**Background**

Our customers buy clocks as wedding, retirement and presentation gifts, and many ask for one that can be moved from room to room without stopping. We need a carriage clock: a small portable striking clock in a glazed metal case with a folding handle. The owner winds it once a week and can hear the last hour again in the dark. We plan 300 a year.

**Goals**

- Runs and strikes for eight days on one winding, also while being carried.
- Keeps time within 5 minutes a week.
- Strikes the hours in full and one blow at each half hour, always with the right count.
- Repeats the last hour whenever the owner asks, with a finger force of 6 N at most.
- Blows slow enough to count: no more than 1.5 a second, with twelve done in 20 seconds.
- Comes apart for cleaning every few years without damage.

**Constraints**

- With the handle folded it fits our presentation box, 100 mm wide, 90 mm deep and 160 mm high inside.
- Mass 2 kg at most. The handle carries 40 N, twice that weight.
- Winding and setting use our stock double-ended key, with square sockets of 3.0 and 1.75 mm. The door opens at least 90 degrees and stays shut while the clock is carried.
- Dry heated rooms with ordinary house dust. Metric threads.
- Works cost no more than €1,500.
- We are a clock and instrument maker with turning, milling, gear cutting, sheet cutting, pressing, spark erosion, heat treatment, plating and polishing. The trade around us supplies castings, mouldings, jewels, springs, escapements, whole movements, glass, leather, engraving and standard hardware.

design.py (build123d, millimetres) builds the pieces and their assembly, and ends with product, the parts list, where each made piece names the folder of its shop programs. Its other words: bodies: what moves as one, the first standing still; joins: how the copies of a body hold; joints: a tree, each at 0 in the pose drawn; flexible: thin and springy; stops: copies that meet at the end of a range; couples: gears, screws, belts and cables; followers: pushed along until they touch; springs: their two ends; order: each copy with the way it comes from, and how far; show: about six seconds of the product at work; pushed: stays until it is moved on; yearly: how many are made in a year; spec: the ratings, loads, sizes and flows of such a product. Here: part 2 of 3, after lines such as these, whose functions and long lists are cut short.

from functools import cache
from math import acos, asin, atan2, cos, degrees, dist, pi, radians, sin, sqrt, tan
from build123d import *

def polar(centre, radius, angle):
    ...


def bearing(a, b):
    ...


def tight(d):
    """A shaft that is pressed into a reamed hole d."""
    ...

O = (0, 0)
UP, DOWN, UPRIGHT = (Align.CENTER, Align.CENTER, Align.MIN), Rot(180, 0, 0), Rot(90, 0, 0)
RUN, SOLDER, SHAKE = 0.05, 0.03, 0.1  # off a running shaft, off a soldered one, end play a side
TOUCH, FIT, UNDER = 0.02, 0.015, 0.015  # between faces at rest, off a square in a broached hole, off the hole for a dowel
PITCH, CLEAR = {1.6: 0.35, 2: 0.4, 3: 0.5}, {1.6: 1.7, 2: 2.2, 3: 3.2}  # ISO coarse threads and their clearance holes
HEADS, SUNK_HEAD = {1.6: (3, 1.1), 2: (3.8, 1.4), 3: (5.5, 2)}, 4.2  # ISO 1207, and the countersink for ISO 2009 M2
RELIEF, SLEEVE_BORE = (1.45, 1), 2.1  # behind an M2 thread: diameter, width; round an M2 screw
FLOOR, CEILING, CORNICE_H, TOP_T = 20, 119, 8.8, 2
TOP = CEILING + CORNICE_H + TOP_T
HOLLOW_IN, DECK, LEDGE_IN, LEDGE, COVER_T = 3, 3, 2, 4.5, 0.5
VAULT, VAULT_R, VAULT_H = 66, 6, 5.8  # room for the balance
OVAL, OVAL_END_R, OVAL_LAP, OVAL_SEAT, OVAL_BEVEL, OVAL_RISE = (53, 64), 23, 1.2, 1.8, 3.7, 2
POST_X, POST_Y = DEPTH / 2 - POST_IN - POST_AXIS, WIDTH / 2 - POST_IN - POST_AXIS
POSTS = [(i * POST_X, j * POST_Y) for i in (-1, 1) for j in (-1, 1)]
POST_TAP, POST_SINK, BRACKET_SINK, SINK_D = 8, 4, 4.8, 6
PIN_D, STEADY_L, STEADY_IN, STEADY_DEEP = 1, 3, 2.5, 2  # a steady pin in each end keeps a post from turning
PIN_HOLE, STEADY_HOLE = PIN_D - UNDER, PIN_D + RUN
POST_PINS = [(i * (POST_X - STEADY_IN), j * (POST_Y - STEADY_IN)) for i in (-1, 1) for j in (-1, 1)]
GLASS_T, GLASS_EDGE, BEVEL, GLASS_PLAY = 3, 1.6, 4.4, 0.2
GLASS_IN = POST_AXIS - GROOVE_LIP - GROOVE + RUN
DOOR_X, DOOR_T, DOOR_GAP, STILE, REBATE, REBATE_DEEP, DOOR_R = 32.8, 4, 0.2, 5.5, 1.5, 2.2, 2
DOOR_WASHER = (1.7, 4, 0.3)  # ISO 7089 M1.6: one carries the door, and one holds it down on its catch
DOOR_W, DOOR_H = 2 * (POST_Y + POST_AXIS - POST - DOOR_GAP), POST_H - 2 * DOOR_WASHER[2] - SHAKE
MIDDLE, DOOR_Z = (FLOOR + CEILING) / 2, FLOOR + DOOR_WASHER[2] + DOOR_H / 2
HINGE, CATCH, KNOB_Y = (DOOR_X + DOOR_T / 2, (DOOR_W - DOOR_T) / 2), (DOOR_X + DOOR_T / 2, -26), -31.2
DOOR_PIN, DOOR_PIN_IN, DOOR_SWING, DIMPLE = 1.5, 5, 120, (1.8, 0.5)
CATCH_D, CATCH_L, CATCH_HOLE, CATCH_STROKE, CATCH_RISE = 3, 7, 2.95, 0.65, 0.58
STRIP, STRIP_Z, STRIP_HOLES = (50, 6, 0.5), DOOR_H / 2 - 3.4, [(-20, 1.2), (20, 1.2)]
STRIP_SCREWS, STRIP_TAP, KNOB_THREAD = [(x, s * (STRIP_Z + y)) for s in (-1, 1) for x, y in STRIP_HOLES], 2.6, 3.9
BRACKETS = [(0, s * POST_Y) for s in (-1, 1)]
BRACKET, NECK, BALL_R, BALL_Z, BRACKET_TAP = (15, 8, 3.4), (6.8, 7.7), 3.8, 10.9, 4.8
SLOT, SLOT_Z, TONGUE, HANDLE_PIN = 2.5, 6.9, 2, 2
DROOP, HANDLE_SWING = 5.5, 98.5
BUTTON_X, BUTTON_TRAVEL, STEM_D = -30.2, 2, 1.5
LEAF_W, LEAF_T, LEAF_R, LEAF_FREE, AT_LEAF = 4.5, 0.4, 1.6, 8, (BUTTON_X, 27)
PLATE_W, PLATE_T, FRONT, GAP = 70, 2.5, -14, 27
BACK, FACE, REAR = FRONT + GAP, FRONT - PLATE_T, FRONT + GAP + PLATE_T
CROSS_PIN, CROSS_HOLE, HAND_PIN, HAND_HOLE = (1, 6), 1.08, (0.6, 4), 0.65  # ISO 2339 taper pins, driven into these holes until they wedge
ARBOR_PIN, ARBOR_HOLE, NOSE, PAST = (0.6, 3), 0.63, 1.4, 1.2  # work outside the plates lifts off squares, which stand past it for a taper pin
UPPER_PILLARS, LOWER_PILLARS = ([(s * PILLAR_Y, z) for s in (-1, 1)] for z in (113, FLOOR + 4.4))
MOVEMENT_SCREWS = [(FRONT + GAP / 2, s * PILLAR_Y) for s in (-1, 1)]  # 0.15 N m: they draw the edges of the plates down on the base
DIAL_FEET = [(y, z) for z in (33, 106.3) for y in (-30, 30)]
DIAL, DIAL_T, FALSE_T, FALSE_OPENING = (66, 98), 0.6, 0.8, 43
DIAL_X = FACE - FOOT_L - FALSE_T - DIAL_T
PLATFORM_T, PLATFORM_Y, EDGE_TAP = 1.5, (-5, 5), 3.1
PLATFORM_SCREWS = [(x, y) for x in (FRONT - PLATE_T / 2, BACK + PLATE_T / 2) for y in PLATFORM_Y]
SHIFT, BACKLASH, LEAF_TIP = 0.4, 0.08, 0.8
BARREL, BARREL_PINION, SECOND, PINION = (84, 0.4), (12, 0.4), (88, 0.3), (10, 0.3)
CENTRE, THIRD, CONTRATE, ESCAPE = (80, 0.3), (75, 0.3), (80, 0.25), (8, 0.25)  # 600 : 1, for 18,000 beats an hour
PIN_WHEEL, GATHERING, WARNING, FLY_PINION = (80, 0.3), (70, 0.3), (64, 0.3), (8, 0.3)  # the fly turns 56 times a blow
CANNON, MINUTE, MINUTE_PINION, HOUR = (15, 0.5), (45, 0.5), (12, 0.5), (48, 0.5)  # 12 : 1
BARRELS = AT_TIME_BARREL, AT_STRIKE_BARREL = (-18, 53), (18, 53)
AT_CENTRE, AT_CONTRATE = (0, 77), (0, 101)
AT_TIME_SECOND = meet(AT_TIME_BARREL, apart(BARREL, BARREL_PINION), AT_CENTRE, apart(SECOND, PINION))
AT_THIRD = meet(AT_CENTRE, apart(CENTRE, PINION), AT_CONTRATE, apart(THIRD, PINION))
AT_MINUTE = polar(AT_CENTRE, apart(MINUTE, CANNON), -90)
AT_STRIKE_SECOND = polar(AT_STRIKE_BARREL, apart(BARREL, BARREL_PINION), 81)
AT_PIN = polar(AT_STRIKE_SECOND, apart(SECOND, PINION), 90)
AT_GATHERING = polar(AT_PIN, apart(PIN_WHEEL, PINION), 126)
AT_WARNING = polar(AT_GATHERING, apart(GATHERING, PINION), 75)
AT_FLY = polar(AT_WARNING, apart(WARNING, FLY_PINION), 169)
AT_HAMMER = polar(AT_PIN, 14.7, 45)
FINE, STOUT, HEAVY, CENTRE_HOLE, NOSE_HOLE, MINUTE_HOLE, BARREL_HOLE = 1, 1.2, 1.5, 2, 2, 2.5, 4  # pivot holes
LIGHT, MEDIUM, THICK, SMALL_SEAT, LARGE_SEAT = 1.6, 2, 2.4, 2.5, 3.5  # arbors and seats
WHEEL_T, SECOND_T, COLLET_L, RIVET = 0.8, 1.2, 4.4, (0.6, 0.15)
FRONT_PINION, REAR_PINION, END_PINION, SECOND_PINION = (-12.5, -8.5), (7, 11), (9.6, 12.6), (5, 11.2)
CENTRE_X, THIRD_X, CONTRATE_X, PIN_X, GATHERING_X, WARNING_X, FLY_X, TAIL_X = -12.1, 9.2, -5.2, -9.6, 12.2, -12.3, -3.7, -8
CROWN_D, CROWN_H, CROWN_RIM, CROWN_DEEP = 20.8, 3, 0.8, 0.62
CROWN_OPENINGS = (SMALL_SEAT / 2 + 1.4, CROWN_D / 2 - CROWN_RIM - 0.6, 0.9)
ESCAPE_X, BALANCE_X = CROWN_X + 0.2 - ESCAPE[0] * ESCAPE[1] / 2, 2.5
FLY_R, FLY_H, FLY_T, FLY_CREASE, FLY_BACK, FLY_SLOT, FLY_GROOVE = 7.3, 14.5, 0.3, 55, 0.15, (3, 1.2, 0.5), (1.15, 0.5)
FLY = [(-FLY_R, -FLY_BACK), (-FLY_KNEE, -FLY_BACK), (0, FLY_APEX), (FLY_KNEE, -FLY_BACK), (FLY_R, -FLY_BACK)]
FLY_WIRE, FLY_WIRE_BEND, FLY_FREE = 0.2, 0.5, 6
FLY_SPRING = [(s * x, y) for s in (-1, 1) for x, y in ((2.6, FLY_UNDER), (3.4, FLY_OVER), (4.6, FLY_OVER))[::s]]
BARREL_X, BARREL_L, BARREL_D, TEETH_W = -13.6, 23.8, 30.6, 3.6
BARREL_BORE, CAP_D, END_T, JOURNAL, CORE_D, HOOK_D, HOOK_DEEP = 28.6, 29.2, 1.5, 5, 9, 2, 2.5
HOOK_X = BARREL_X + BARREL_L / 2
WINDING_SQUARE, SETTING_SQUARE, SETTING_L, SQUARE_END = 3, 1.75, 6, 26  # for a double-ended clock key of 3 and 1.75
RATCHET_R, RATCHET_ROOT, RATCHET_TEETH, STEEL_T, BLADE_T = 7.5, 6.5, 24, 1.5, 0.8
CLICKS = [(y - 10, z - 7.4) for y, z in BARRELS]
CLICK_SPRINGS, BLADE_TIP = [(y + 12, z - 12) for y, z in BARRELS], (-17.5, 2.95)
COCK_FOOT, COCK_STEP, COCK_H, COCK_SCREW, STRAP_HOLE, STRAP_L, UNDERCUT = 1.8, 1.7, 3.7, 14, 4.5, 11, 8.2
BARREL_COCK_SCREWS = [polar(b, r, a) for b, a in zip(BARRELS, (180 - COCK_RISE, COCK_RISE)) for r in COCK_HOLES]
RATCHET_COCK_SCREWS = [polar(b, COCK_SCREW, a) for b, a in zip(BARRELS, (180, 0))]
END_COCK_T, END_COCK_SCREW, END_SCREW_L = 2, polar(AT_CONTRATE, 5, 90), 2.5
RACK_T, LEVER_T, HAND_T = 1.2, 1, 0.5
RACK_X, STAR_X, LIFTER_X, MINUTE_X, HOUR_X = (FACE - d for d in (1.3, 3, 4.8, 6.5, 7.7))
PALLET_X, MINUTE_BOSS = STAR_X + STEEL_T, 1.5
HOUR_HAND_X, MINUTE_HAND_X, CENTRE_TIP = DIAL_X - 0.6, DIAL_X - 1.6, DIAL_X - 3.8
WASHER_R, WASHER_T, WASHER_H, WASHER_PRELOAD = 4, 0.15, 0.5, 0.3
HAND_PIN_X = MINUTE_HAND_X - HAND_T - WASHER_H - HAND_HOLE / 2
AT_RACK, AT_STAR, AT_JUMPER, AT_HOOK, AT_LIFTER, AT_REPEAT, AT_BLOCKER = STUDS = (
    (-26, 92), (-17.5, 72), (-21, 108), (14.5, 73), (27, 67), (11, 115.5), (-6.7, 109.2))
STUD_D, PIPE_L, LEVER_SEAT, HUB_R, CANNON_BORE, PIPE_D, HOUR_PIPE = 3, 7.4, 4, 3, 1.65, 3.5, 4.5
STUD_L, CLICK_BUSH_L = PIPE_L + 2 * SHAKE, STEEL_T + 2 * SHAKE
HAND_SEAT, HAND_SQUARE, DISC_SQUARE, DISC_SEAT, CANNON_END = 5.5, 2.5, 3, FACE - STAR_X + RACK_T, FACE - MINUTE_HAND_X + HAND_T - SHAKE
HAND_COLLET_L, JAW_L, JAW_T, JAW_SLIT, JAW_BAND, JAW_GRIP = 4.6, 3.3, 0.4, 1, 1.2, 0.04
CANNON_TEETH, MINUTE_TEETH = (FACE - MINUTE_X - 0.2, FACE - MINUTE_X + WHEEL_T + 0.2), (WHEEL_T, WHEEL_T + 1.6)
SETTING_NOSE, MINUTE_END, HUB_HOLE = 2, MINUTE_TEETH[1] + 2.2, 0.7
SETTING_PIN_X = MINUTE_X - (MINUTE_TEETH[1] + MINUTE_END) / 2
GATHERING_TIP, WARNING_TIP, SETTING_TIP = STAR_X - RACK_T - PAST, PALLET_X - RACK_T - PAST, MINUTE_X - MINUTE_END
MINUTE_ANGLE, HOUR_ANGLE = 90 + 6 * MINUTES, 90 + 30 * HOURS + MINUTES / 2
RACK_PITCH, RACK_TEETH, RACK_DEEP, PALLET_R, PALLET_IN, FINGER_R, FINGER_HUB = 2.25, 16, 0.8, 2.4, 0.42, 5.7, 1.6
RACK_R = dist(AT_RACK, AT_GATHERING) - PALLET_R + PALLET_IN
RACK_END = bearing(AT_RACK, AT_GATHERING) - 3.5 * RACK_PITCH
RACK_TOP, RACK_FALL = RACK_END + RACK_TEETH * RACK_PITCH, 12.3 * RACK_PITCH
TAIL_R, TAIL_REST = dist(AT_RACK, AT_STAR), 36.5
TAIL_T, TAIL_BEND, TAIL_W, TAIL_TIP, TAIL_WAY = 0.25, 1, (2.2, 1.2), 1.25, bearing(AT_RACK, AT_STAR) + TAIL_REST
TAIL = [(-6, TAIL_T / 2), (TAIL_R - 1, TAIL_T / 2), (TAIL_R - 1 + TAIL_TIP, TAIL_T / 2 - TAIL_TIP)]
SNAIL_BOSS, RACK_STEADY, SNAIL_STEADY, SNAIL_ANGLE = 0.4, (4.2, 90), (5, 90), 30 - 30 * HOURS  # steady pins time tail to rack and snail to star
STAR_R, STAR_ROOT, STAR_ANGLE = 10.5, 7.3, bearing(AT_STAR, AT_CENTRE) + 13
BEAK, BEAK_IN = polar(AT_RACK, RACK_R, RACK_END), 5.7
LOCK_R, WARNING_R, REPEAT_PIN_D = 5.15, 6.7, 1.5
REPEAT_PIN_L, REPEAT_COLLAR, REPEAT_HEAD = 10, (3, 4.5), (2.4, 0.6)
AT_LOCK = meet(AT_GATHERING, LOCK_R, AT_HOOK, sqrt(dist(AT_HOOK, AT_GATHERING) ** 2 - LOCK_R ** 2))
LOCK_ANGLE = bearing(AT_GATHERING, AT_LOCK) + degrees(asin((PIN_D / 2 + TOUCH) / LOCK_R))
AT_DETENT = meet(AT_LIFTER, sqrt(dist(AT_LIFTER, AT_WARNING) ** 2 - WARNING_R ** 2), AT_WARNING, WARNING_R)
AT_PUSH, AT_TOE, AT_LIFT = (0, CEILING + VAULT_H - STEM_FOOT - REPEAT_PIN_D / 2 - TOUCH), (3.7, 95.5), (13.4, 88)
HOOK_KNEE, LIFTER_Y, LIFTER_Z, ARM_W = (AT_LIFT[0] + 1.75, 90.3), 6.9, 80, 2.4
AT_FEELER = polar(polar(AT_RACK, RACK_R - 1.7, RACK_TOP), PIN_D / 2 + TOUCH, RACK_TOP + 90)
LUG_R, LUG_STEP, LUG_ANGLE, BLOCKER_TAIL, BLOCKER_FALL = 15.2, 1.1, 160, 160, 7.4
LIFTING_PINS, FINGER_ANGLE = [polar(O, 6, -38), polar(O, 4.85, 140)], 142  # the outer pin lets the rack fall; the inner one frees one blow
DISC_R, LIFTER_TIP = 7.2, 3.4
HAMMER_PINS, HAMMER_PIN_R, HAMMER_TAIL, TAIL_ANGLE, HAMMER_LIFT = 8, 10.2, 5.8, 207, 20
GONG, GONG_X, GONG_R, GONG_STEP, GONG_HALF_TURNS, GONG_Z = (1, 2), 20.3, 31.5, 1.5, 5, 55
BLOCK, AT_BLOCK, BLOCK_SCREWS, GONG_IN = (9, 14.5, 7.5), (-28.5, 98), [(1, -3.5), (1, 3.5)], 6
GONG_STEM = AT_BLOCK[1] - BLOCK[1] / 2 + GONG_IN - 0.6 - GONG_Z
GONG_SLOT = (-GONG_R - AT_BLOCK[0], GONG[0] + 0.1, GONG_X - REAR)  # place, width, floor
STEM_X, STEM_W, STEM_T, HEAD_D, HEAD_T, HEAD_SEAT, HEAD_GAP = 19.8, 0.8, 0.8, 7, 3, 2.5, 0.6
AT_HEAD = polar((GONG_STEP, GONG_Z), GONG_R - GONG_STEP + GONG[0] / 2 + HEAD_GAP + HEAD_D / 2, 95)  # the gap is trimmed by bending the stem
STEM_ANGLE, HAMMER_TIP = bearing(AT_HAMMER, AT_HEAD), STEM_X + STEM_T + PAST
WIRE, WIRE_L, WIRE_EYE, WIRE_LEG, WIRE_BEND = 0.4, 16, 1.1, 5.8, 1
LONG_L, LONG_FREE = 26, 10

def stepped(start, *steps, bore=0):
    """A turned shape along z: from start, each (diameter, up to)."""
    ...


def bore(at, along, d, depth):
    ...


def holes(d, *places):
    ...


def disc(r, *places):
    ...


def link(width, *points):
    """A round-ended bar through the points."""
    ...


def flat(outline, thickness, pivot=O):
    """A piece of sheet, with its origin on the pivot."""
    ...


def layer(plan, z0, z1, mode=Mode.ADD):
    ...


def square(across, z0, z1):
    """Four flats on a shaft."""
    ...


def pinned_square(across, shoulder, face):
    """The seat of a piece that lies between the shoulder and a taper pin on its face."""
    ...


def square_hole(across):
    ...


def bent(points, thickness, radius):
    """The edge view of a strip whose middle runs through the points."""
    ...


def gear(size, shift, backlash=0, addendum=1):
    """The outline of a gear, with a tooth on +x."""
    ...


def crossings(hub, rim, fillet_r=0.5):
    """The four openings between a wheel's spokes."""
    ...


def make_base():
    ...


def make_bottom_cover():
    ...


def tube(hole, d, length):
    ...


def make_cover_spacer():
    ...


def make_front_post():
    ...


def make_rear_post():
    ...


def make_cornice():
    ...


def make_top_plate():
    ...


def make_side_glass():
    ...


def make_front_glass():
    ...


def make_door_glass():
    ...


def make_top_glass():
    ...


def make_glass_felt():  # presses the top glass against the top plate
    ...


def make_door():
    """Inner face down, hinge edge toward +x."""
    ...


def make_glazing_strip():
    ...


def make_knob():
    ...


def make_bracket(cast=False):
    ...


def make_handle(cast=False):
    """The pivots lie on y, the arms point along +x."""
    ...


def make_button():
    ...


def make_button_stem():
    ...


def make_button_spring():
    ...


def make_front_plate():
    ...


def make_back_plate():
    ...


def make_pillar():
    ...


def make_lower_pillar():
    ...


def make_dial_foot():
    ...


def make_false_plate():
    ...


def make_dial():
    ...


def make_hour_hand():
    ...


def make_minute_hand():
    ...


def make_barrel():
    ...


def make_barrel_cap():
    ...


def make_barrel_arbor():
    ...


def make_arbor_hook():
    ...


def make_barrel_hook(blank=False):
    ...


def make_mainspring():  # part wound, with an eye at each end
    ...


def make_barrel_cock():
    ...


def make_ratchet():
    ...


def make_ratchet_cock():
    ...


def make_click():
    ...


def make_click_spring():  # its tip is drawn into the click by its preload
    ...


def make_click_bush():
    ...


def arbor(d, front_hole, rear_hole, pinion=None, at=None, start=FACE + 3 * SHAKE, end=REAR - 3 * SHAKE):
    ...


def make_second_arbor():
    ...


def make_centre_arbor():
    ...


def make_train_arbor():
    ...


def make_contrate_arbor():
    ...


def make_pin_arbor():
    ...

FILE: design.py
def make_gathering_arbor():  # its square carries pallet and stop finger
    with BuildPart() as piece:
        arbor(tight(THICK), NOSE_HOLE, STOUT, PINION, FRONT_PINION, GATHERING_TIP)
        pinned_square(NOSE, PALLET_X, STAR_X - RACK_T)
    return piece.part

def make_warning_arbor():
    with BuildPart() as piece:
        arbor(tight(THICK), NOSE_HOLE, STOUT, PINION, END_PINION, WARNING_TIP)
        pinned_square(NOSE, PALLET_X, PALLET_X - RACK_T)
    return piece.part


def make_fly_arbor():
    with BuildPart() as piece:
        arbor(LIGHT - FIT, FINE, FINE, FLY_PINION, FRONT_PINION)
        with Locations((0, 0, FLY_X + (FLY_H - FLY_GROOVE[1]) / 2)):
            add(tube(FLY_GROOVE[0], 2 * LIGHT, FLY_GROOVE[1]), mode=Mode.SUBTRACT)
    return piece.part


def make_hammer_arbor():
    with BuildPart() as piece:
        arbor(tight(THICK), HEAVY, NOSE_HOLE, end=HAMMER_TIP)
        pinned_square(NOSE, STEM_X, STEM_X + STEM_T)
    return piece.part


def make_setting_arbor():
    with BuildPart() as piece:
        arbor(3, MINUTE_HOLE, MINUTE_HOLE, start=MINUTE_X + MINUTE_BOSS, end=SQUARE_END)
        stepped(SETTING_TIP, (SETTING_NOSE - FIT, MINUTE_X + MINUTE_BOSS))
        bore((-SETTING_NOSE, 0, SETTING_PIN_X), (1, 0, 0), HAND_HOLE, 2 * SETTING_NOSE)
        square(SETTING_SQUARE, SQUARE_END - SETTING_L, SQUARE_END)
    return piece.part


def collet(blank, hole, seat, thickness, *body):
    """Its seat stands through the wheel, and is peened over it."""
    seat, head = seat + UNDER, seat + RIVET[0]
    length = RIVET[1] * (head ** 2 - hole ** 2) / (seat ** 2 - hole ** 2) if blank else RIVET[1]
    with BuildPart() as piece:
        stepped(-length, *[(head, 0)] * (not blank), (seat, thickness), *body, bore=hole)
    return piece.part


def make_small_collet(blank=False):
    return collet(blank, LIGHT, SMALL_SEAT, WHEEL_T, (SMALL_SEAT + 1.1, WHEEL_T + 0.6), (LIGHT + 0.8, COLLET_L))


def make_large_collet(blank=False):
    return collet(blank, THICK, LARGE_SEAT, WHEEL_T, (LARGE_SEAT + 1.1, WHEEL_T + 0.6), (THICK + 0.8, COLLET_L))


def wheel(size, hole, thickness=WHEEL_T, rim=1.3, pins=0):
    with BuildSketch() as plan:
        add(gear(size, -SHIFT, BACKLASH))
        add(crossings(hole / 2 + 1.4, size[1] * (size[0] / 2 - 1.25 - SHIFT) - rim), mode=Mode.SUBTRACT)
        holes(hole, O)
        if pins:
            holes(PIN_HOLE, *PolarLocations(HAMMER_PIN_R, pins).local_locations)
    return flat(plan, thickness)


def make_second_wheel():
    return wheel(SECOND, MEDIUM, SECOND_T)


def make_centre_wheel():
    return wheel(CENTRE, LARGE_SEAT)


def make_third_wheel():
    return wheel(THIRD, SMALL_SEAT)


def make_pin_wheel():
    return wheel(PIN_WHEEL, LARGE_SEAT, rim=2.6, pins=HAMMER_PINS)


def make_gathering_wheel():
    return wheel(GATHERING, LARGE_SEAT)


def make_warning_wheel():
    return wheel(WARNING, LARGE_SEAT)


def make_minute_wheel():
    return wheel(MINUTE, LARGE_SEAT)


def make_hour_wheel():
    return wheel(HOUR, HOUR_PIPE)


def make_contrate_wheel():
    """The web lies on z = 0, and the crown stands up from it with a gap on +x."""
    with BuildPart() as crown:
        stepped(0, (CROWN_D, CROWN_H), bore=SMALL_SEAT)
        bore((0, 0, CROWN_H), (0, 0, -1), CROWN_D - 2 * CROWN_RIM, CROWN_H - WHEEL_T)
        layer(crossings(*CROWN_OPENINGS), 0, WHEEL_T, Mode.SUBTRACT)
        with BuildPart(mode=Mode.PRIVATE) as gap:
            with BuildSketch(Plane.YZ.offset(CROWN_D / 2 - 1.5)), Locations((0, CROWN_H - CROWN_DEEP)):
                Polygon(O, polar(O, 0.75, 60), polar(O, 0.75, 120), align=None)
            extrude(amount=2)
        with PolarLocations(0, CONTRATE[0]):
            add(gap.part, mode=Mode.SUBTRACT)
    return crown.part


def make_fly():
    with BuildPart() as fly:
        extrude(bent(FLY, FLY_T, LIGHT / 2), FLY_H / 2, both=True)
        with BuildSketch(Plane.XZ), Locations((-FLY_SLOT[0], 0), (FLY_SLOT[0], 0)):
            Rectangle(*FLY_SLOT[1:])
        extrude(amount=1, both=True, mode=Mode.SUBTRACT)
    return fly.part


def make_fly_spring():  # as it sits; free, its ends lie 0.15 lower
    with BuildPart() as spring:
        with BuildLine() as path:
            FilletPolyline(*FLY_SPRING, radius=FLY_WIRE_BEND)
        with BuildSketch(Plane(path.line @ 0, z_dir=path.line % 0)):
            Circle(FLY_WIRE / 2)
        sweep(path=path.line)
    return spring.part


def make_end_cock():
    with BuildSketch() as cock:
        link(4.4, AT_CONTRATE, END_COCK_SCREW)
        holes(2, AT_CONTRATE)
        holes(CLEAR[2], END_COCK_SCREW)
    return flat(cock, END_COCK_T, AT_CONTRATE)

# Hand gearing. These pipes are drawn from the front plate outward.

def make_cannon_pinion():
    with BuildPart() as cannon:
        stepped(2 * SHAKE, (LARGE_SEAT - SOLDER, DISC_SEAT), (LARGE_SEAT + 1.5, CANNON_TEETH[0]), (PIPE_D - RUN, CANNON_END))
        layer(gear(CANNON, SHIFT), *CANNON_TEETH)
        square(DISC_SQUARE, 0, DISC_SEAT)  # it times the lifting disc to the minute hand
        square(HAND_SQUARE, FACE - MINUTE_HAND_X, CANNON_END)
        bore((0, 0, 0), (0, 0, 1), CANNON_BORE, CANNON_END)
    return cannon.part

def make_minute_pinion():
    with BuildPart() as pinion:
        stepped(-MINUTE_BOSS, (LARGE_SEAT - SOLDER, MINUTE_END))
        layer(gear(MINUTE_PINION, SHIFT), *MINUTE_TEETH)
        bore((0, 0, -MINUTE_BOSS), (0, 0, 1), SETTING_NOSE, MINUTE_BOSS + MINUTE_END)
        bore((-LARGE_SEAT, 0, MINUTE_X - SETTING_PIN_X), (1, 0, 0), HUB_HOLE, 2 * LARGE_SEAT)
    return pinion.part


def make_hour_pipe(blank=False):
    end = HOUR_X - HOUR_HAND_X + HAND_T
    return collet(blank, PIPE_D, HOUR_PIPE, WHEEL_T, (HOUR_PIPE + 0.8, end - HAND_COLLET_L),
                  (HOUR_PIPE + JAW_GRIP, end - HAND_COLLET_L + JAW_BAND), (HOUR_PIPE - FIT, end + 0.2))


def make_hand_collet(blank=False):
    with BuildPart() as piece:
        add(collet(blank, HOUR_PIPE, HAND_SEAT, HAND_T, (HAND_SEAT + 0.8, HAND_COLLET_L - JAW_L), (HOUR_PIPE + 2 * JAW_T, HAND_COLLET_L)))
        with BuildSketch(Plane.XY.offset(HAND_COLLET_L)):
            for angle in (0, 90):
                Rectangle(2 * HOUR_PIPE, JAW_SLIT, angle)
        extrude(amount=-JAW_L, mode=Mode.SUBTRACT)
    return piece.part


# Strike work, drawn as it lies on the front plate

def make_stud():  # a sleeve that its screw clamps to the plate
    return tube(SLEEVE_BORE, STUD_D - RUN, STUD_L)


def pipe(shoulder_x):
    with BuildPart() as piece:
        stepped(SHAKE, (LEVER_SEAT - SOLDER, FACE - shoulder_x), (5, SHAKE + PIPE_L), bore=STUD_D)
    return piece.part


def make_rack_pipe():
    return pipe(RACK_X - RACK_T)


def make_star_pipe():
    return pipe(STAR_X - RACK_T)


def make_lever_pipe():
    return pipe(LIFTER_X - LEVER_T)


def make_rack():
    inner = RACK_R - 3
    tooth = ((RACK_R, 0), (RACK_R, 0.25), (RACK_R - RACK_DEEP, 1.4), (RACK_R - RACK_DEEP, RACK_PITCH))
    teeth = [polar(O, r, RACK_END + k * RACK_PITCH + a) for k in range(RACK_TEETH) for r, a in tooth]
    with BuildSketch() as rack:
        with BuildLine():
            Polyline(polar(O, inner, RACK_END), *teeth, polar(O, inner, RACK_TOP))
            CenterArc(O, inner, RACK_END, RACK_TOP - RACK_END)
        make_face()
        link(ARM_W, O, polar(O, inner + 0.4, 8))
        rack_hub(0)
    return flat(rack, RACK_T)


def rack_hub(angle):
    steady = polar(O, RACK_STEADY[0], RACK_STEADY[1] - angle)
    Circle(HUB_R)
    link(3, O, steady)
    holes(LEVER_SEAT, O)
    holes(PIN_HOLE, steady)


def tail_plan(length):
    """The edge that falls on the snail lies on +x."""
    with BuildSketch() as plan:
        Polygon(O, (length, 0), (length, TAIL_W[1]), (0, TAIL_W[0]), align=None)
        rack_hub(TAIL_WAY)
    return plan


def make_rack_tail():
    with BuildPart() as tail:
        extrude(Plane.XZ * bent(TAIL, TAIL_T, TAIL_BEND), 2 * HUB_R, both=True)
        extrude(tail_plan(TAIL_R + 1).sketch, 2 * TAIL_TIP, both=True, mode=Mode.INTERSECT)
    return tail.part


def make_snail():  # one step for each hour
    swing = [TAIL_REST - (hour + 0.05) * RACK_PITCH for hour in range(1, 13)]
    middles = [bearing(AT_RACK, AT_STAR) + 90 + s / 2 + 30 * k for k, s in enumerate(swing)]
    edges = [(a + b) / 2 for a, b in zip([middles[-1] - 360, *middles], [*middles, middles[0] + 360])]
    with BuildPart() as snail:
        with BuildSketch(Plane.XY.offset(SNAIL_BOSS)):
            with BuildLine():
                steps = [CenterArc(O, 2 * TAIL_R * sin(radians(s / 2)), a, b - a) for s, a, b in zip(swing, edges, edges[1:])]
                for a, b in zip(steps, steps[1:] + steps[:1]):
                    Line(a @ 1, b @ 0)
            make_face()
            holes(LEVER_SEAT, O)
            holes(PIN_HOLE, polar(O, *SNAIL_STEADY))
        extrude(amount=RACK_T - SNAIL_BOSS)
        stepped(0, (2 * HUB_R, SNAIL_BOSS), bore=LEVER_SEAT)  # it lies on the star wheel
    return snail.part


def make_star_wheel():
    with BuildSketch() as star:
        Polygon(*[polar(O, r, 30 * k + a) for k in range(12) for r, a in ((STAR_R, -0.6), (STAR_R, 0.6), (STAR_ROOT, 15))], align=None)
        holes(LEVER_SEAT, O)
        holes(PIN_HOLE, polar(O, SNAIL_STEADY[0], SNAIL_STEADY[1] - STAR_ANGLE))
    return flat(star, RACK_T)


def make_jumper():
    way = STAR_ANGLE + 135
    nose = polar(AT_STAR, 8.35, way)
    with BuildSketch() as jumper:
        disc(HUB_R, AT_JUMPER)
        link(2.2, AT_JUMPER, (-31, 97), (-31, 82), polar(nose, 3.7, way - 35))
        Polygon(nose, polar(nose, 4.1, way - 55), polar(nose, 4.6, way - 30), polar(nose, 4.6, way + 40), polar(nose, 4.1, way + 55), align=None)
        holes(LEVER_SEAT, AT_JUMPER)
    return flat(jumper, RACK_T, AT_JUMPER)


def make_rack_hook():
    reach, way = dist(AT_HOOK, BEAK) - TOUCH, bearing(AT_HOOK, BEAK)
    tip, heel = polar(AT_HOOK, reach, way + BEAK_IN), polar(AT_HOOK, reach, way - 12)
    with BuildSketch() as hook:
        with BuildLine():  # the rack rests on an arc about the pivot
            CenterArc(AT_HOOK, reach, way - 12, 12 + BEAK_IN)
            Polyline(tip, polar(tip, 0.15, -80), polar(tip, 5, -25), polar(heel, 3, -90), heel)
        make_face()
        link(ARM_W, (AT_HOOK[0], 65), AT_HOOK, (HOOK_KNEE[0], 82), HOOK_KNEE, AT_LOCK)
        disc(HUB_R, AT_HOOK)
        disc(1.6, AT_LOCK)
        holes(LEVER_SEAT, AT_HOOK)
        holes(PIN_HOLE, AT_LOCK)
    return flat(hook, RACK_T, AT_HOOK)


def make_lifting_piece():
    way = bearing(AT_LIFTER, AT_CENTRE)
    tip = polar(polar(AT_CENTRE, -2, way), LIFTER_TIP, way - 90)
    with BuildSketch() as lifter:
        disc(HUB_R, AT_LIFTER)
        link(ARM_W, AT_LIFTER, (22.2, LIFTER_Z), AT_LIFT, (LIFTER_Y, 92.5), (LIFTER_Y, 101), AT_DETENT)
        link(2, (22.2, LIFTER_Z), (8, LIFTER_Z))
        Polygon(tip, polar(tip, -5, way), (8, LIFTER_Z + 1), polar(tip, 1, way - 110), align=None)  # the tail that the pins lift
        disc(1.6, AT_LIFT, AT_DETENT)
        holes(LEVER_SEAT, AT_LIFTER)
        holes(PIN_HOLE, AT_LIFT, AT_DETENT)
    return flat(lifter, LEVER_T, AT_LIFTER)


def make_repeat_lever():
    with BuildSketch() as lever:
        disc(HUB_R, AT_REPEAT)
        link(2, AT_PUSH, AT_REPEAT, (3, 104), AT_TOE)
        with BuildLine():  # the lug: the stop's nose rides on its rim while the lever is down
            rim = CenterArc(AT_REPEAT, LUG_R, LUG_ANGLE - 19, 19)
            Polyline(rim @ 1, *[polar(AT_REPEAT, r, LUG_ANGLE + a) for r, a in ((LUG_R - LUG_STEP, 0), (LUG_R - LUG_STEP, 4.5), (7, -11))], rim @ 0)
        make_face()
        link(2, AT_REPEAT, (18, AT_REPEAT[1]))
        holes(LEVER_SEAT, AT_REPEAT)
        holes(REPEAT_PIN_D, AT_PUSH)
    return flat(lever, LEVER_T, AT_REPEAT)


def make_repeat_pin(blank=False):
    shank = REPEAT_PIN_D - FIT
    tail = REPEAT_HEAD[1] * (REPEAT_HEAD[0] / shank) ** 2 if blank else REPEAT_HEAD[1]
    with BuildPart() as pin:
        stepped(-tail, *[(REPEAT_HEAD[0], 0)] * (not blank), (shank, LEVER_T), (REPEAT_COLLAR[0], LEVER_T + REPEAT_COLLAR[1]), (REPEAT_PIN_D, REPEAT_PIN_L))
    return pin.part


def make_repeat_stop():
    nose = polar(AT_REPEAT, LUG_R + 0.4, LUG_ANGLE + 1.2)
    way = bearing(AT_BLOCKER, nose)
    with BuildSketch() as stop:
        disc(HUB_R, AT_BLOCKER)
        link(2, polar(AT_BLOCKER, 5, BLOCKER_TAIL), AT_BLOCKER, AT_FEELER)
        Polygon(AT_BLOCKER, nose, polar(nose, 1.6, way + 90), polar(AT_BLOCKER, 2.4, way + 90), align=None)
        disc(1.6, AT_FEELER)
        holes(LEVER_SEAT, AT_BLOCKER)
        holes(PIN_HOLE, AT_FEELER)
    return flat(stop, LEVER_T, AT_BLOCKER)


def finger(reach, thickness):
    """Its flat face lies on +x and leads when it turns clockwise."""
    with BuildSketch() as plan:
        Circle(FINGER_HUB)
        Polygon(O, (reach, 0), (reach - 0.05, reach / 12), polar(O, FINGER_HUB, degrees(acos(FINGER_HUB / reach))), align=None)
        square_hole(NOSE)
    return flat(plan, thickness)


def make_gathering_pallet():
    return finger(PALLET_R, STEEL_T)


def make_stop_finger():
    return finger(FINGER_R, RACK_T)


def make_lifting_disc():  # two pins, flush with its back, lift the strike work, and the finger moves the star wheel on
    reach = dist(AT_CENTRE, polar(AT_STAR, STAR_R, STAR_ANGLE - 30))
    with BuildSketch() as plan:
        Circle(DISC_R)
        Polygon(*[polar(O, r, FINGER_ANGLE + a) for r, a in ((6.5, 0), (6.5, -10), (reach, -2), (reach, 0))], align=None)
        square_hole(DISC_SQUARE)
        holes(PIN_HOLE, *LIFTING_PINS)
    return flat(plan, RACK_T)


def wire_spring(length):
    with BuildPart() as spring:
        with BuildLine(Plane.XY.offset(WIRE / 2)) as path:
            Line((WIRE_EYE - length, 2 * WIRE_EYE), (-length, 2 * WIRE_EYE))
            CenterArc((-length, WIRE_EYE), WIRE_EYE, 90, 180)
            FilletPolyline((-length, 0, 0), (0, 0, 0), (0, 0, WIRE_LEG - WIRE / 2), radius=WIRE_BEND)
        with BuildSketch(Plane(path.line @ 0, z_dir=path.line % 0)):
            Circle(WIRE / 2)
        sweep(path=path.line)
    return spring.part


def make_lever_spring():
    return wire_spring(WIRE_L)


def make_long_spring():
    return wire_spring(LONG_L)


def make_hammer_tail():
    with BuildSketch() as tail:
        Circle(2.4)
        Polygon(O, (0, -1.8), (HAMMER_TAIL - 0.3, -0.6), (HAMMER_TAIL, 0), align=None)
        holes(THICK, O)
    return flat(tail, STEEL_T)


def make_hammer_stem():
    end = (dist(AT_HAMMER, AT_HEAD), 0)
    with BuildSketch() as stem:
        link(STEM_W, O, end)
        disc(2.3, O, end)
        square_hole(NOSE)
        holes(HEAD_SEAT, end)
    return flat(stem, STEM_T)


def make_hammer_head():
    with BuildPart() as head:
        stepped(-STEM_T, (HEAD_SEAT - SOLDER, 0), (HEAD_D, HEAD_T))
        chamfer(head.edges().sort_by(Axis.Z)[-1], 0.4)
    return head.part


def make_gong():
    with BuildPart() as gong:
        with BuildLine() as path:
            Line((-GONG_R, GONG_STEM), (-GONG_R, 0))
            for k in range(GONG_HALF_TURNS):
                CenterArc((GONG_STEP * (k % 2), 0), GONG_R - k * GONG_STEP, 180 * (k + 1), 180)
        with BuildSketch(Plane.XZ.offset(-GONG_STEM)), Locations((-GONG_R, 0)):
            Rectangle(*GONG)
        sweep(path=path.line)
    return gong.part


def make_gong_block():
    with BuildPart() as block:
        Box(*BLOCK, align=UP)
        with BuildSketch(Plane.XY.offset(GONG_SLOT[2])), Locations((GONG_SLOT[0], -BLOCK[1] / 2)):
            SlotOverall(2 * GONG_IN, GONG_SLOT[1], 90)
        extrude(amount=BLOCK[2], mode=Mode.SUBTRACT)
        with Locations(*[(*place, BLOCK[2]) for place in BLOCK_SCREWS]):
            CounterSinkHole(CLEAR[2] / 2, SUNK_HEAD / 2, counter_sink_angle=90)
    return block.part


# Bought parts

def make_platform():
    """The fixed part of a jewelled lever platform: plate, bridges, fork, regulator and its scale."""
    with BuildPart() as platform:
        Box(36, 20, PLATFORM_T, align=UP)
        for x0, x1, y, z0, z1 in ((-12.2, -10.6, 1.6, -10.3, 0), (-12.2, ESCAPE_X + 0.65, 1, -10.3, -9.5),  # potence
                                  (-15, -12.4, 2, 1.5, 3.2), (-15, ESCAPE_X + 1.2, 1.2, 2.5, 3.2),  # escape cock
                                  (ESCAPE_X + 3.9, BALANCE_X - 1.3, 0.5, 1.5, 2.2), (ESCAPE_X + 3.9, ESCAPE_X + 4.8, 2.4, 1.5, 2.2),  # fork
                                  (11.5, 17, 2.8, 1.5, 6), (BALANCE_X, 17, 2, 5, 6), (BALANCE_X, 21, 0.4, 6, 6.4),  # cock and regulator
                                  (18, 21, 6, 0.7, 1.5), (20.2, 21, 6, -8, 1.5)):  # slow and fast scale
            with Locations((x0, 0, z0)):
                Box(x1 - x0, 2 * y, z1 - z0, align=(Align.MIN, Align.CENTER, Align.MIN))
        with Locations((BALANCE_X, 0, 5)):
            Cylinder(2.6, 1.5, align=UP)
        for place in PLATFORM_SCREWS:
            bore((*place, 0), (0, 0, 1), 1.8, PLATFORM_T)
        bore((ESCAPE_X, 0, -10), (0, 0, 1), 0.55, 13)
        bore((ESCAPE_X, 0, 0), (0, 0, 1), 1.5, PLATFORM_T)
        bore((BALANCE_X, 0, 0.5), (0, 0, 1), 0.55, 5.5)
    return platform.part


def make_escape_wheel():
    pitch_r, half = ESCAPE[0] * ESCAPE[1] / 2, 60 / ESCAPE[0]
    with BuildPart() as escape:
        stepped(-9.95, (0.5, -9.45), (0.9, 2.45), (0.5, 2.95))
        with BuildSketch(Plane.XY.offset(-9.2)):  # a clock pinion: radial flanks, round tips
            Circle(0.55)
            for angle in range(0, 360, 360 // ESCAPE[0]):
                Polygon(O, polar(O, pitch_r, angle - half), polar(O, pitch_r, angle + half), align=None)
                disc(pitch_r * tan(radians(half)), polar(O, pitch_r / cos(radians(half)), angle))
        extrude(amount=3)
        with BuildSketch(Plane.XY.offset(1.8)):
            Polygon(*[polar(O, r, 24 * k + a) for k in range(15) for r, a in ((2.6, 0), (3.6, -4), (3.5, 1), (2.6, 12))], align=None)
        extrude(amount=0.3)
    return escape.part


def make_balance():
    with BuildPart() as balance:
        stepped(0.55, (0.5, 1.55), (2, 2.4), (1.2, 4.95), (0.5, 5.95))
        stepped(3.4, (14, 4.3), bore=12.4)
        for r in (2, 2.8, 3.6):  # hairspring
            stepped(4.2, (2 * r + 0.3, 4.6), bore=2 * r)
        with Locations((0, 0, 4.05)):
            Box(13, 1.2, 0.5)
        with Locations((0, 0, 3.85)), PolarLocations(7.2, 12):
            Cylinder(0.45, 1, rotation=(0, 90, 0))
    return balance.part


def make_catch_body():
    with BuildPart() as body:
        stepped(-CATCH_L, (CATCH_D, 0))
        bore((0, 0, -3.5), (0, 0, 1), 2.05, 3.35)
        bore((0, 0, -1), (0, 0, 1), 1.98, 1)
    return body.part


def make_catch_ball():
    with BuildPart() as ball:
        Sphere(1)
    return ball.part


@cache
def make_screw(d, length, countersunk=False):
    """Slotted screws: ISO 1207 cheese head, or ISO 2009 countersunk."""
    head, high = HEADS[d]
    with BuildPart() as screw:
        stepped(-length, (d, 0))
        if countersunk:
            Cone(d / 2, SUNK_HEAD / 2, (SUNK_HEAD - d) / 2, align=(Align.CENTER, Align.CENTER, Align.MAX))
        else:
            stepped(0, (head, high))
        with Locations((0, 0, 0 if countersunk else high)):
            Box(2 * head, d / 4, 0.9 * high, mode=Mode.SUBTRACT)
    return screw.part


def make_end_screw():  # ISO 4026: it sets the depth of the contrate wheel in the escape pinion
    with BuildPart() as screw:
        stepped(-END_SCREW_L, (2, 0))
        chamfer(screw.edges().sort_by(Axis.Z)[0], 0.25)
        with BuildSketch():
            RegularPolygon(0.45, 6, major_radius=False)
        extrude(amount=-1, mode=Mode.SUBTRACT)
    return screw.part


@cache
def make_pin(d, length):
    with BuildPart() as pin:
        stepped(0, (d, length))
        chamfer(pin.edges().filter_by(GeomType.CIRCLE), d / 10)
    return pin.part


@cache
def make_taper_pin(d, length):
    """ISO 2339, 1 : 50. The origin is in the middle, and the thick end toward +z."""
    with BuildPart() as pin:
        Cone(d / 2, (d + length / 50) / 2, length)
    return pin.part


def make_door_washer():
    return tube(*DOOR_WASHER)


def make_friction_washer():  # bowed, and drawn into the hand by its preload
    with BuildPart() as washer:
        with BuildSketch(Plane.XZ):
            with BuildLine():
                arcs = [ThreePointArc((-WASHER_R, z - WASHER_PRELOAD), (0, z + WASHER_H - WASHER_T), (WASHER_R, z - WASHER_PRELOAD)) for z in (0, WASHER_T)]
                for end in (0, 1):
                    Line(arcs[0] @ end, arcs[1] @ end)
            make_face()
        extrude(amount=WASHER_R, both=True)
        Cylinder(WASHER_R - SHAKE, 2, mode=Mode.INTERSECT)
        bore((0, 0, -1), (0, 0, 1), CLEAR[1.6], 2)
    return washer.part


def rearward(place, x, angle=0):
    """On the movement, the piece's z toward the door."""
    return Plane.YZ.location * Location((*place, x), angle)


def forward(place, x, angle=0):
    """On the movement, the piece's z toward the dial."""
    return rearward(place, x, angle) * Rot(180, 0, 0)


def meshed(at, size, other_at, other, other_angle=0):
    """The angle at which a gear stands in mesh with another."""
    way = bearing(other_at, at)
    return way + 180 + (other[0] * (way - other_angle) - 180) / size[0]

CENTRE_ANGLE = meshed(AT_CENTRE, PINION, AT_TIME_SECOND, SECOND)

# The strike is timed by the teeth that are put in mesh: at the lock the hammer is free, and the warning finger has half a turn to run.
PIN_ANGLE = meshed(AT_PIN, PIN_WHEEL, AT_GATHERING, PINION, LOCK_ANGLE) % (360 / PIN_WHEEL[0]) + 36
WARNING_ANGLE = meshed(AT_WARNING, PINION, AT_GATHERING, GATHERING) % (360 / PINION[0])
FLY_ANGLE = bearing(AT_CONTRATE, AT_FLY) - 90  # broadside on, it lets the contrate wheel go in past it
SETTING_ANGLE = meshed(AT_MINUTE, MINUTE_PINION, AT_CENTRE, HOUR)
SQUARES = [(AT_GATHERING, STAR_X - RACK_T - ARBOR_HOLE / 2, LOCK_ANGLE + 180), (AT_WARNING, PALLET_X - RACK_T - ARBOR_HOLE / 2, WARNING_ANGLE),
           (AT_HAMMER, STEM_X + STEM_T + ARBOR_HOLE / 2, STEM_ANGLE)]


if __name__ == "__main__":
    front_post, rear_post, side_glass, bracket, strip = make_front_post(), make_rear_post(), make_side_glass(), make_bracket(), make_glazing_strip()
    pillar, lower_pillar, foot, barrel, cap, barrel_arbor = make_pillar(), make_lower_pillar(), make_dial_foot(), make_barrel(), make_barrel_cap(), make_barrel_arbor()
    mainspring, barrel_cock, ratchet, ratchet_cock = make_mainspring(), make_barrel_cock(), make_ratchet(), make_ratchet_cock()
    click, click_spring, click_bush, second_arbor, second_wheel = make_click(), make_click_spring(), make_click_bush(), make_second_arbor(), make_second_wheel()
    small_collet, large_collet, stud, long_spring, washer = make_small_collet(), make_large_collet(), make_stud(), make_long_spring(), make_door_washer()
    arbor_hook, barrel_hook, cross_pin = make_arbor_hook(), make_barrel_hook(), make_taper_pin(*CROSS_PIN)
    rack_pipe, star_pipe, lever_pipe, stop_finger, lever_spring = make_rack_pipe(), make_star_pipe(), make_lever_pipe(), make_stop_finger(), make_lever_spring()
    on_door, on_platform, seconds = rearward((0, DOOR_Z), DOOR_X), Pos(0, 0, CEILING), (AT_TIME_SECOND, AT_STRIKE_SECOND)
    on_fly, on_vault = rearward(AT_FLY, FLY_X + FLY_H / 2, FLY_ANGLE), Location((*AT_LEAF, CEILING + VAULT_H), -90)
    assembly = Compound(children=[
        Location() * make_base(),  # Base-1
        Pos(0, 0, LEDGE - COVER_T) * make_bottom_cover(),  # Bottom cover-1
        Pos(0, 0, LEDGE) * make_cover_spacer(),  # Cover spacer-1
        Pos(0, 0, LEDGE - COVER_T) * DOWN * make_screw(2, 16),  # Cover screw-1
        *[Location((*p, MIDDLE), a) * front_post for p, a in zip(POSTS, (180, 90))],  # Front post
        *[Pos(*p, MIDDLE) * turn * rear_post for p, turn in zip(POSTS[2:], (DOWN, Location()))],  # Rear post
        *[Pos(*p, z - STEADY_L / 2) * make_pin(PIN_D, STEADY_L) for z in (FLOOR, CEILING) for p in POST_PINS],  # Steady pin
        Pos(0, 0, CEILING) * make_cornice(),  # Cornice-1
        Pos(0, 0, TOP - TOP_T) * make_top_plate(),  # Top plate-1
        *[Pos(*p, CEILING + CORNICE_H - POST_SINK) * make_screw(3, 10) for p in POSTS],  # Case screw
        *[Pos(*p, CEILING + BRACKET_SINK) * DOWN * make_screw(3, 10) for p in BRACKETS],  # Case screw
        *[Pos(*p, FLOOR - DECK) * DOWN * make_screw(3, 10) for p in POSTS + MOVEMENT_SCREWS],  # Case screw
        *[Rot(0, 0, a) * Pos(0, -POST_Y - GLASS_IN, MIDDLE - GLASS_PLAY) * UPRIGHT * side_glass for a in (0, 180)],  # Side glass
        forward((0, MIDDLE - GLASS_PLAY), -POST_X - GLASS_IN) * make_front_glass(),  # Front glass-1
        Pos(0, 0, TOP - TOP_T) * make_top_glass(),  # Top glass-1
        Pos(0, 0, TOP - TOP_T - OVAL_SEAT) * make_glass_felt(),  # Glass felt-1
        on_door * make_door(),  # Door-1
        on_door * make_door_glass(),  # Door glass-1
        *[on_door * Rot(0, 0, a) * Pos(0, STRIP_Z, -STRIP[2]) * strip for a in (180, 0)],  # Glazing strip
        *[on_door * Pos(*p, -STRIP[2]) * DOWN * make_screw(1.6, 2.5) for p in STRIP_SCREWS],  # Small screw
        on_door * Pos(KNOB_Y, 0, DOOR_T) * make_knob(),  # Knob-1
        *[Pos(*HINGE, DOOR_Z) * turn * Pos(0, 0, DOOR_H / 2 - DOOR_PIN_IN) * make_pin(DOOR_PIN, 8) for turn in (DOWN, Location())],  # Long pin
        *[Pos(*HINGE, z) * washer for z in (FLOOR, DOOR_Z + DOOR_H / 2)],  # Door washer
        Pos(*CATCH, FLOOR) * make_catch_body(),  # Catch body-1
        Pos(*CATCH, FLOOR + CATCH_RISE - 1) * make_catch_ball(),  # Catch ball-1
        *[Pos(*p, TOP) * bracket for p in BRACKETS],  # Bracket
        Pos(0, 0, TOP + BALL_Z) * Rot(0, DROOP, 0) * make_handle(),  # Handle-1
        *[Pos(x, y + 4, TOP + BALL_Z) * UPRIGHT * make_pin(HANDLE_PIN, 8) for x, y in BRACKETS],  # Handle pin
        Pos(BUTTON_X, 0, TOP + BUTTON_TRAVEL) * make_button(),  # Button-1
        Pos(BUTTON_X, 0, CEILING + VAULT_H) * make_button_stem(),  # Button stem-1
        rearward(O, FACE) * make_front_plate(),  # Front plate-1
        rearward(O, BACK) * make_back_plate(),  # Back plate-1
        *[rearward(p, FRONT) * pillar for p in UPPER_PILLARS],  # Pillar
        *[rearward(p, FRONT) * lower_pillar for p in LOWER_PILLARS],  # Lower pillar
        *[rearward(p, FACE) * foot for p in DIAL_FEET],  # Dial foot
        *[Plane((REAR + CROSS_HOLE / 2, y, z), z_dir=(0, y, 0)).location * cross_pin for y, z in UPPER_PILLARS + LOWER_PILLARS],  # Cross pin
        *[Plane((FRONT + CROSS_HOLE / 2, y, z), z_dir=(0, y, 0)).location * cross_pin for y, z in DIAL_FEET],  # Cross pin
        rearward(AT_CENTRE, DIAL_X + DIAL_T) * make_false_plate(),  # False plate-1
        forward(AT_CENTRE, DIAL_X + DIAL_T, 180) * make_dial(),  # Dial-1
        *[forward(p, DIAL_X) * make_screw(2, 4) for p in DIAL_FEET],  # Plate screw
        forward(AT_CENTRE, HOUR_HAND_X, HOUR_ANGLE) * make_hour_hand(),  # Hour hand-1
        rearward(AT_CENTRE, HOUR_HAND_X - HAND_T) * make_hand_collet(),  # Hand collet-1
        forward(AT_CENTRE, MINUTE_HAND_X, MINUTE_ANGLE) * make_minute_hand(),  # Minute hand-1
        forward(AT_CENTRE, MINUTE_HAND_X - HAND_T, CENTRE_ANGLE + 90) * make_friction_washer(),  # Friction washer-1
        rearward(AT_CENTRE, HAND_PIN_X, CENTRE_ANGLE) * Rot(0, 90, 0) * Pos(0, 0, -0.3) * make_taper_pin(*HAND_PIN),  # Hand pin-1
        *[rearward(p, BARREL_X) * barrel for p in BARRELS],  # Barrel
        *[rearward(p, BARREL_X) * cap for p in BARRELS],  # Barrel cap
        *[rearward(p, 0) * barrel_arbor for p in BARRELS],  # Barrel arbor
        *[rearward(p, HOOK_X) * mainspring for p in BARRELS],  # Mainspring
        *[rearward(p, HOOK_X) * Pos(CORE_D / 2, 0, 0) * Rot(0, 90, 0) * arbor_hook for p in BARRELS],  # Arbor hook
        *[rearward(p, HOOK_X) * Pos(BARREL_BORE / 2, 0, 0) * Rot(0, -90, 0) * barrel_hook for p in BARRELS],  # Barrel hook
        *[place * barrel_cock for place in (forward(AT_TIME_BARREL, FACE, 180), rearward(AT_STRIKE_BARREL, FACE - PLATE_T))],  # Barrel cock
        *[forward(p, FACE - PLATE_T) * make_screw(2, 5) for p in BARREL_COCK_SCREWS],  # Cock screw
        *[rearward(p, REAR + SHAKE) * ratchet for p in BARRELS],  # Ratchet
        *[rearward(p, REAR, a) * ratchet_cock for p, a in zip(BARRELS, (180, 0))],  # Ratchet cock
        *[rearward(p, REAR + COCK_FOOT) * make_screw(2, 4) for p in RATCHET_COCK_SCREWS],  # Plate screw
        *[rearward(p, REAR + SHAKE) * click for p in CLICKS],  # Click
        *[rearward(p, REAR) * click_bush for p in CLICKS],  # Click bush
        *[rearward(p, REAR + CLICK_BUSH_L) * make_screw(2, 4) for p in CLICKS],  # Plate screw
        *[rearward(p, REAR) * click_spring for p in CLICK_SPRINGS],  # Click spring
        *[rearward(p, REAR + BLADE_T) * make_screw(2, 3) for p in CLICK_SPRINGS],  # Spring screw
        on_vault * make_button_spring(),  # Button spring-1
        on_vault * Pos(0, 0, -LEAF_T) * DOWN * make_screw(2, 3),  # Spring screw-3
        *[rearward(p, 0, meshed(p, BARREL_PINION, b, BARREL)) * second_arbor for p, b in zip(seconds, BARRELS)],  # Second arbor
        *[rearward(p, SECOND_PINION[1]) * second_wheel for p in seconds],  # Second wheel
        rearward(AT_CENTRE, 0, CENTRE_ANGLE) * make_centre_arbor(),  # Centre arbor-1
        rearward(AT_CENTRE, CENTRE_X) * make_centre_wheel(),  # Centre wheel-1
        rearward(AT_THIRD, 0, meshed(AT_THIRD, PINION, AT_CENTRE, CENTRE)) * make_train_arbor(),  # Train arbor-1
        forward(AT_THIRD, THIRD_X) * make_third_wheel(),  # Third wheel-1
        rearward(AT_CONTRATE, 0, meshed(AT_CONTRATE, PINION, AT_THIRD, THIRD)) * make_contrate_arbor(),  # Contrate arbor-1
        forward(AT_CONTRATE, CONTRATE_X + WHEEL_T) * make_contrate_wheel(),  # Contrate wheel-1
        rearward(AT_CONTRATE, REAR) * make_end_cock(),  # End cock-1
        rearward(END_COCK_SCREW, REAR + END_COCK_T) * make_screw(2, 4),  # Plate screw
        rearward(AT_CONTRATE, REAR + RUN + END_SCREW_L) * make_end_screw(),  # End screw-1
        on_platform * make_platform(),  # Platform-1
        on_platform * Pos(ESCAPE_X, 0, 0) * make_escape_wheel(),  # Escape wheel-1
        on_platform * Pos(BALANCE_X, 0, 0) * make_balance(),  # Balance-1
        *[on_platform * Pos(*p, PLATFORM_T) * make_screw(1.6, 4) for p in PLATFORM_SCREWS],  # Platform screw
        rearward(AT_PIN, 0, meshed(AT_PIN, PINION, AT_STRIKE_SECOND, SECOND)) * make_pin_arbor(),  # Pin arbor-1
        rearward(AT_PIN, PIN_X, PIN_ANGLE) * make_pin_wheel(),  # Pin wheel-1
        *[rearward(polar(AT_PIN, HAMMER_PIN_R, PIN_ANGLE + 360 * k / HAMMER_PINS), PIN_X) * make_pin(PIN_D, 3) for k in range(HAMMER_PINS)],  # Short pin
        rearward(AT_GATHERING, 0, LOCK_ANGLE) * make_gathering_arbor(),  # Gathering arbor-1
        forward(AT_GATHERING, GATHERING_X) * make_gathering_wheel(),  # Gathering wheel-1
        rearward(AT_WARNING, 0, WARNING_ANGLE) * make_warning_arbor(),  # Warning arbor-1
        rearward(AT_WARNING, WARNING_X) * make_warning_wheel(),  # Warning wheel-1
        rearward(AT_FLY, 0, meshed(AT_FLY, FLY_PINION, AT_WARNING, WARNING)) * make_fly_arbor(),  # Fly arbor-1
        on_fly * make_fly(),  # Fly-1
        on_fly * make_fly_spring(),  # Fly spring-1
        *[place * large_collet for place in (rearward(AT_CENTRE, CENTRE_X), rearward(AT_PIN, PIN_X), forward(AT_GATHERING, GATHERING_X), rearward(AT_WARNING, WARNING_X))],  # Large collet
        *[place * small_collet for place in (forward(AT_THIRD, THIRD_X), rearward(AT_CONTRATE, CONTRATE_X))],  # Small collet
        rearward(AT_MINUTE, 0, SETTING_ANGLE) * make_setting_arbor(),  # Setting arbor-1
        forward(AT_MINUTE, MINUTE_X, meshed(AT_MINUTE, MINUTE, AT_CENTRE, CANNON, MINUTE_ANGLE)) * make_minute_wheel(),  # Minute wheel-1
        forward(AT_MINUTE, MINUTE_X, SETTING_ANGLE) * make_minute_pinion(),  # Minute pinion-1
        rearward(AT_MINUTE, SETTING_PIN_X, SETTING_ANGLE) * Rot(0, 90, 0) * make_taper_pin(*HAND_PIN),  # Hand pin-2
        forward(AT_CENTRE, FACE, MINUTE_ANGLE) * make_cannon_pinion(),  # Cannon pinion-1
        forward(AT_CENTRE, HOUR_X) * make_hour_pipe(),  # Hour pipe-1
        forward(AT_CENTRE, HOUR_X) * make_hour_wheel(),  # Hour wheel-1
        rearward(AT_CENTRE, STAR_X - RACK_T, MINUTE_ANGLE) * make_lifting_disc(),  # Lifting disc-1
        *[rearward(AT_CENTRE, STAR_X - 3, MINUTE_ANGLE) * Pos(*p) * make_pin(PIN_D, 3) for p in LIFTING_PINS],  # Short pin
        *[forward(p, FACE) * stud for p in STUDS],  # Stud
        *[forward(p, FACE - STUD_L) * make_screw(2, 10) for p in STUDS],  # Stud screw

        *[forward(p, FACE) * rack_pipe for p in (AT_RACK, AT_HOOK)],  # Rack pipe
        *[forward(p, FACE) * star_pipe for p in (AT_STAR, AT_JUMPER)],  # Star pipe
        *[forward(p, FACE) * lever_pipe for p in (AT_LIFTER, AT_REPEAT, AT_BLOCKER)],  # Lever pipe
        rearward(AT_RACK, RACK_X - RACK_T) * make_rack(),  # Rack-1
        rearward(AT_RACK, RACK_X, TAIL_WAY) * make_rack_tail(),  # Rack tail-1
        rearward(AT_STAR, STAR_X, SNAIL_ANGLE) * make_snail(),  # Snail-1
        rearward(AT_STAR, STAR_X - RACK_T, SNAIL_ANGLE + STAR_ANGLE) * make_star_wheel(),  # Star wheel-1
        forward(polar(AT_RACK, *RACK_STEADY), RACK_X + TAIL_T) * make_pin(PIN_D, STEADY_L),  # Steady pin-9
        forward(polar(AT_STAR, SNAIL_STEADY[0], SNAIL_STEADY[1] + SNAIL_ANGLE), STAR_X + RACK_T) * make_pin(PIN_D, STEADY_L),  # Steady pin-10
        rearward(AT_JUMPER, STAR_X - RACK_T) * make_jumper(),  # Jumper-1
        rearward(AT_HOOK, RACK_X - RACK_T) * make_rack_hook(),  # Rack hook-1
        *[forward(p, LIFTER_X - LEVER_T + 5) * make_pin(PIN_D, 5) for p in (AT_LOCK, AT_LIFT, AT_DETENT, AT_FEELER)],  # Lever pin
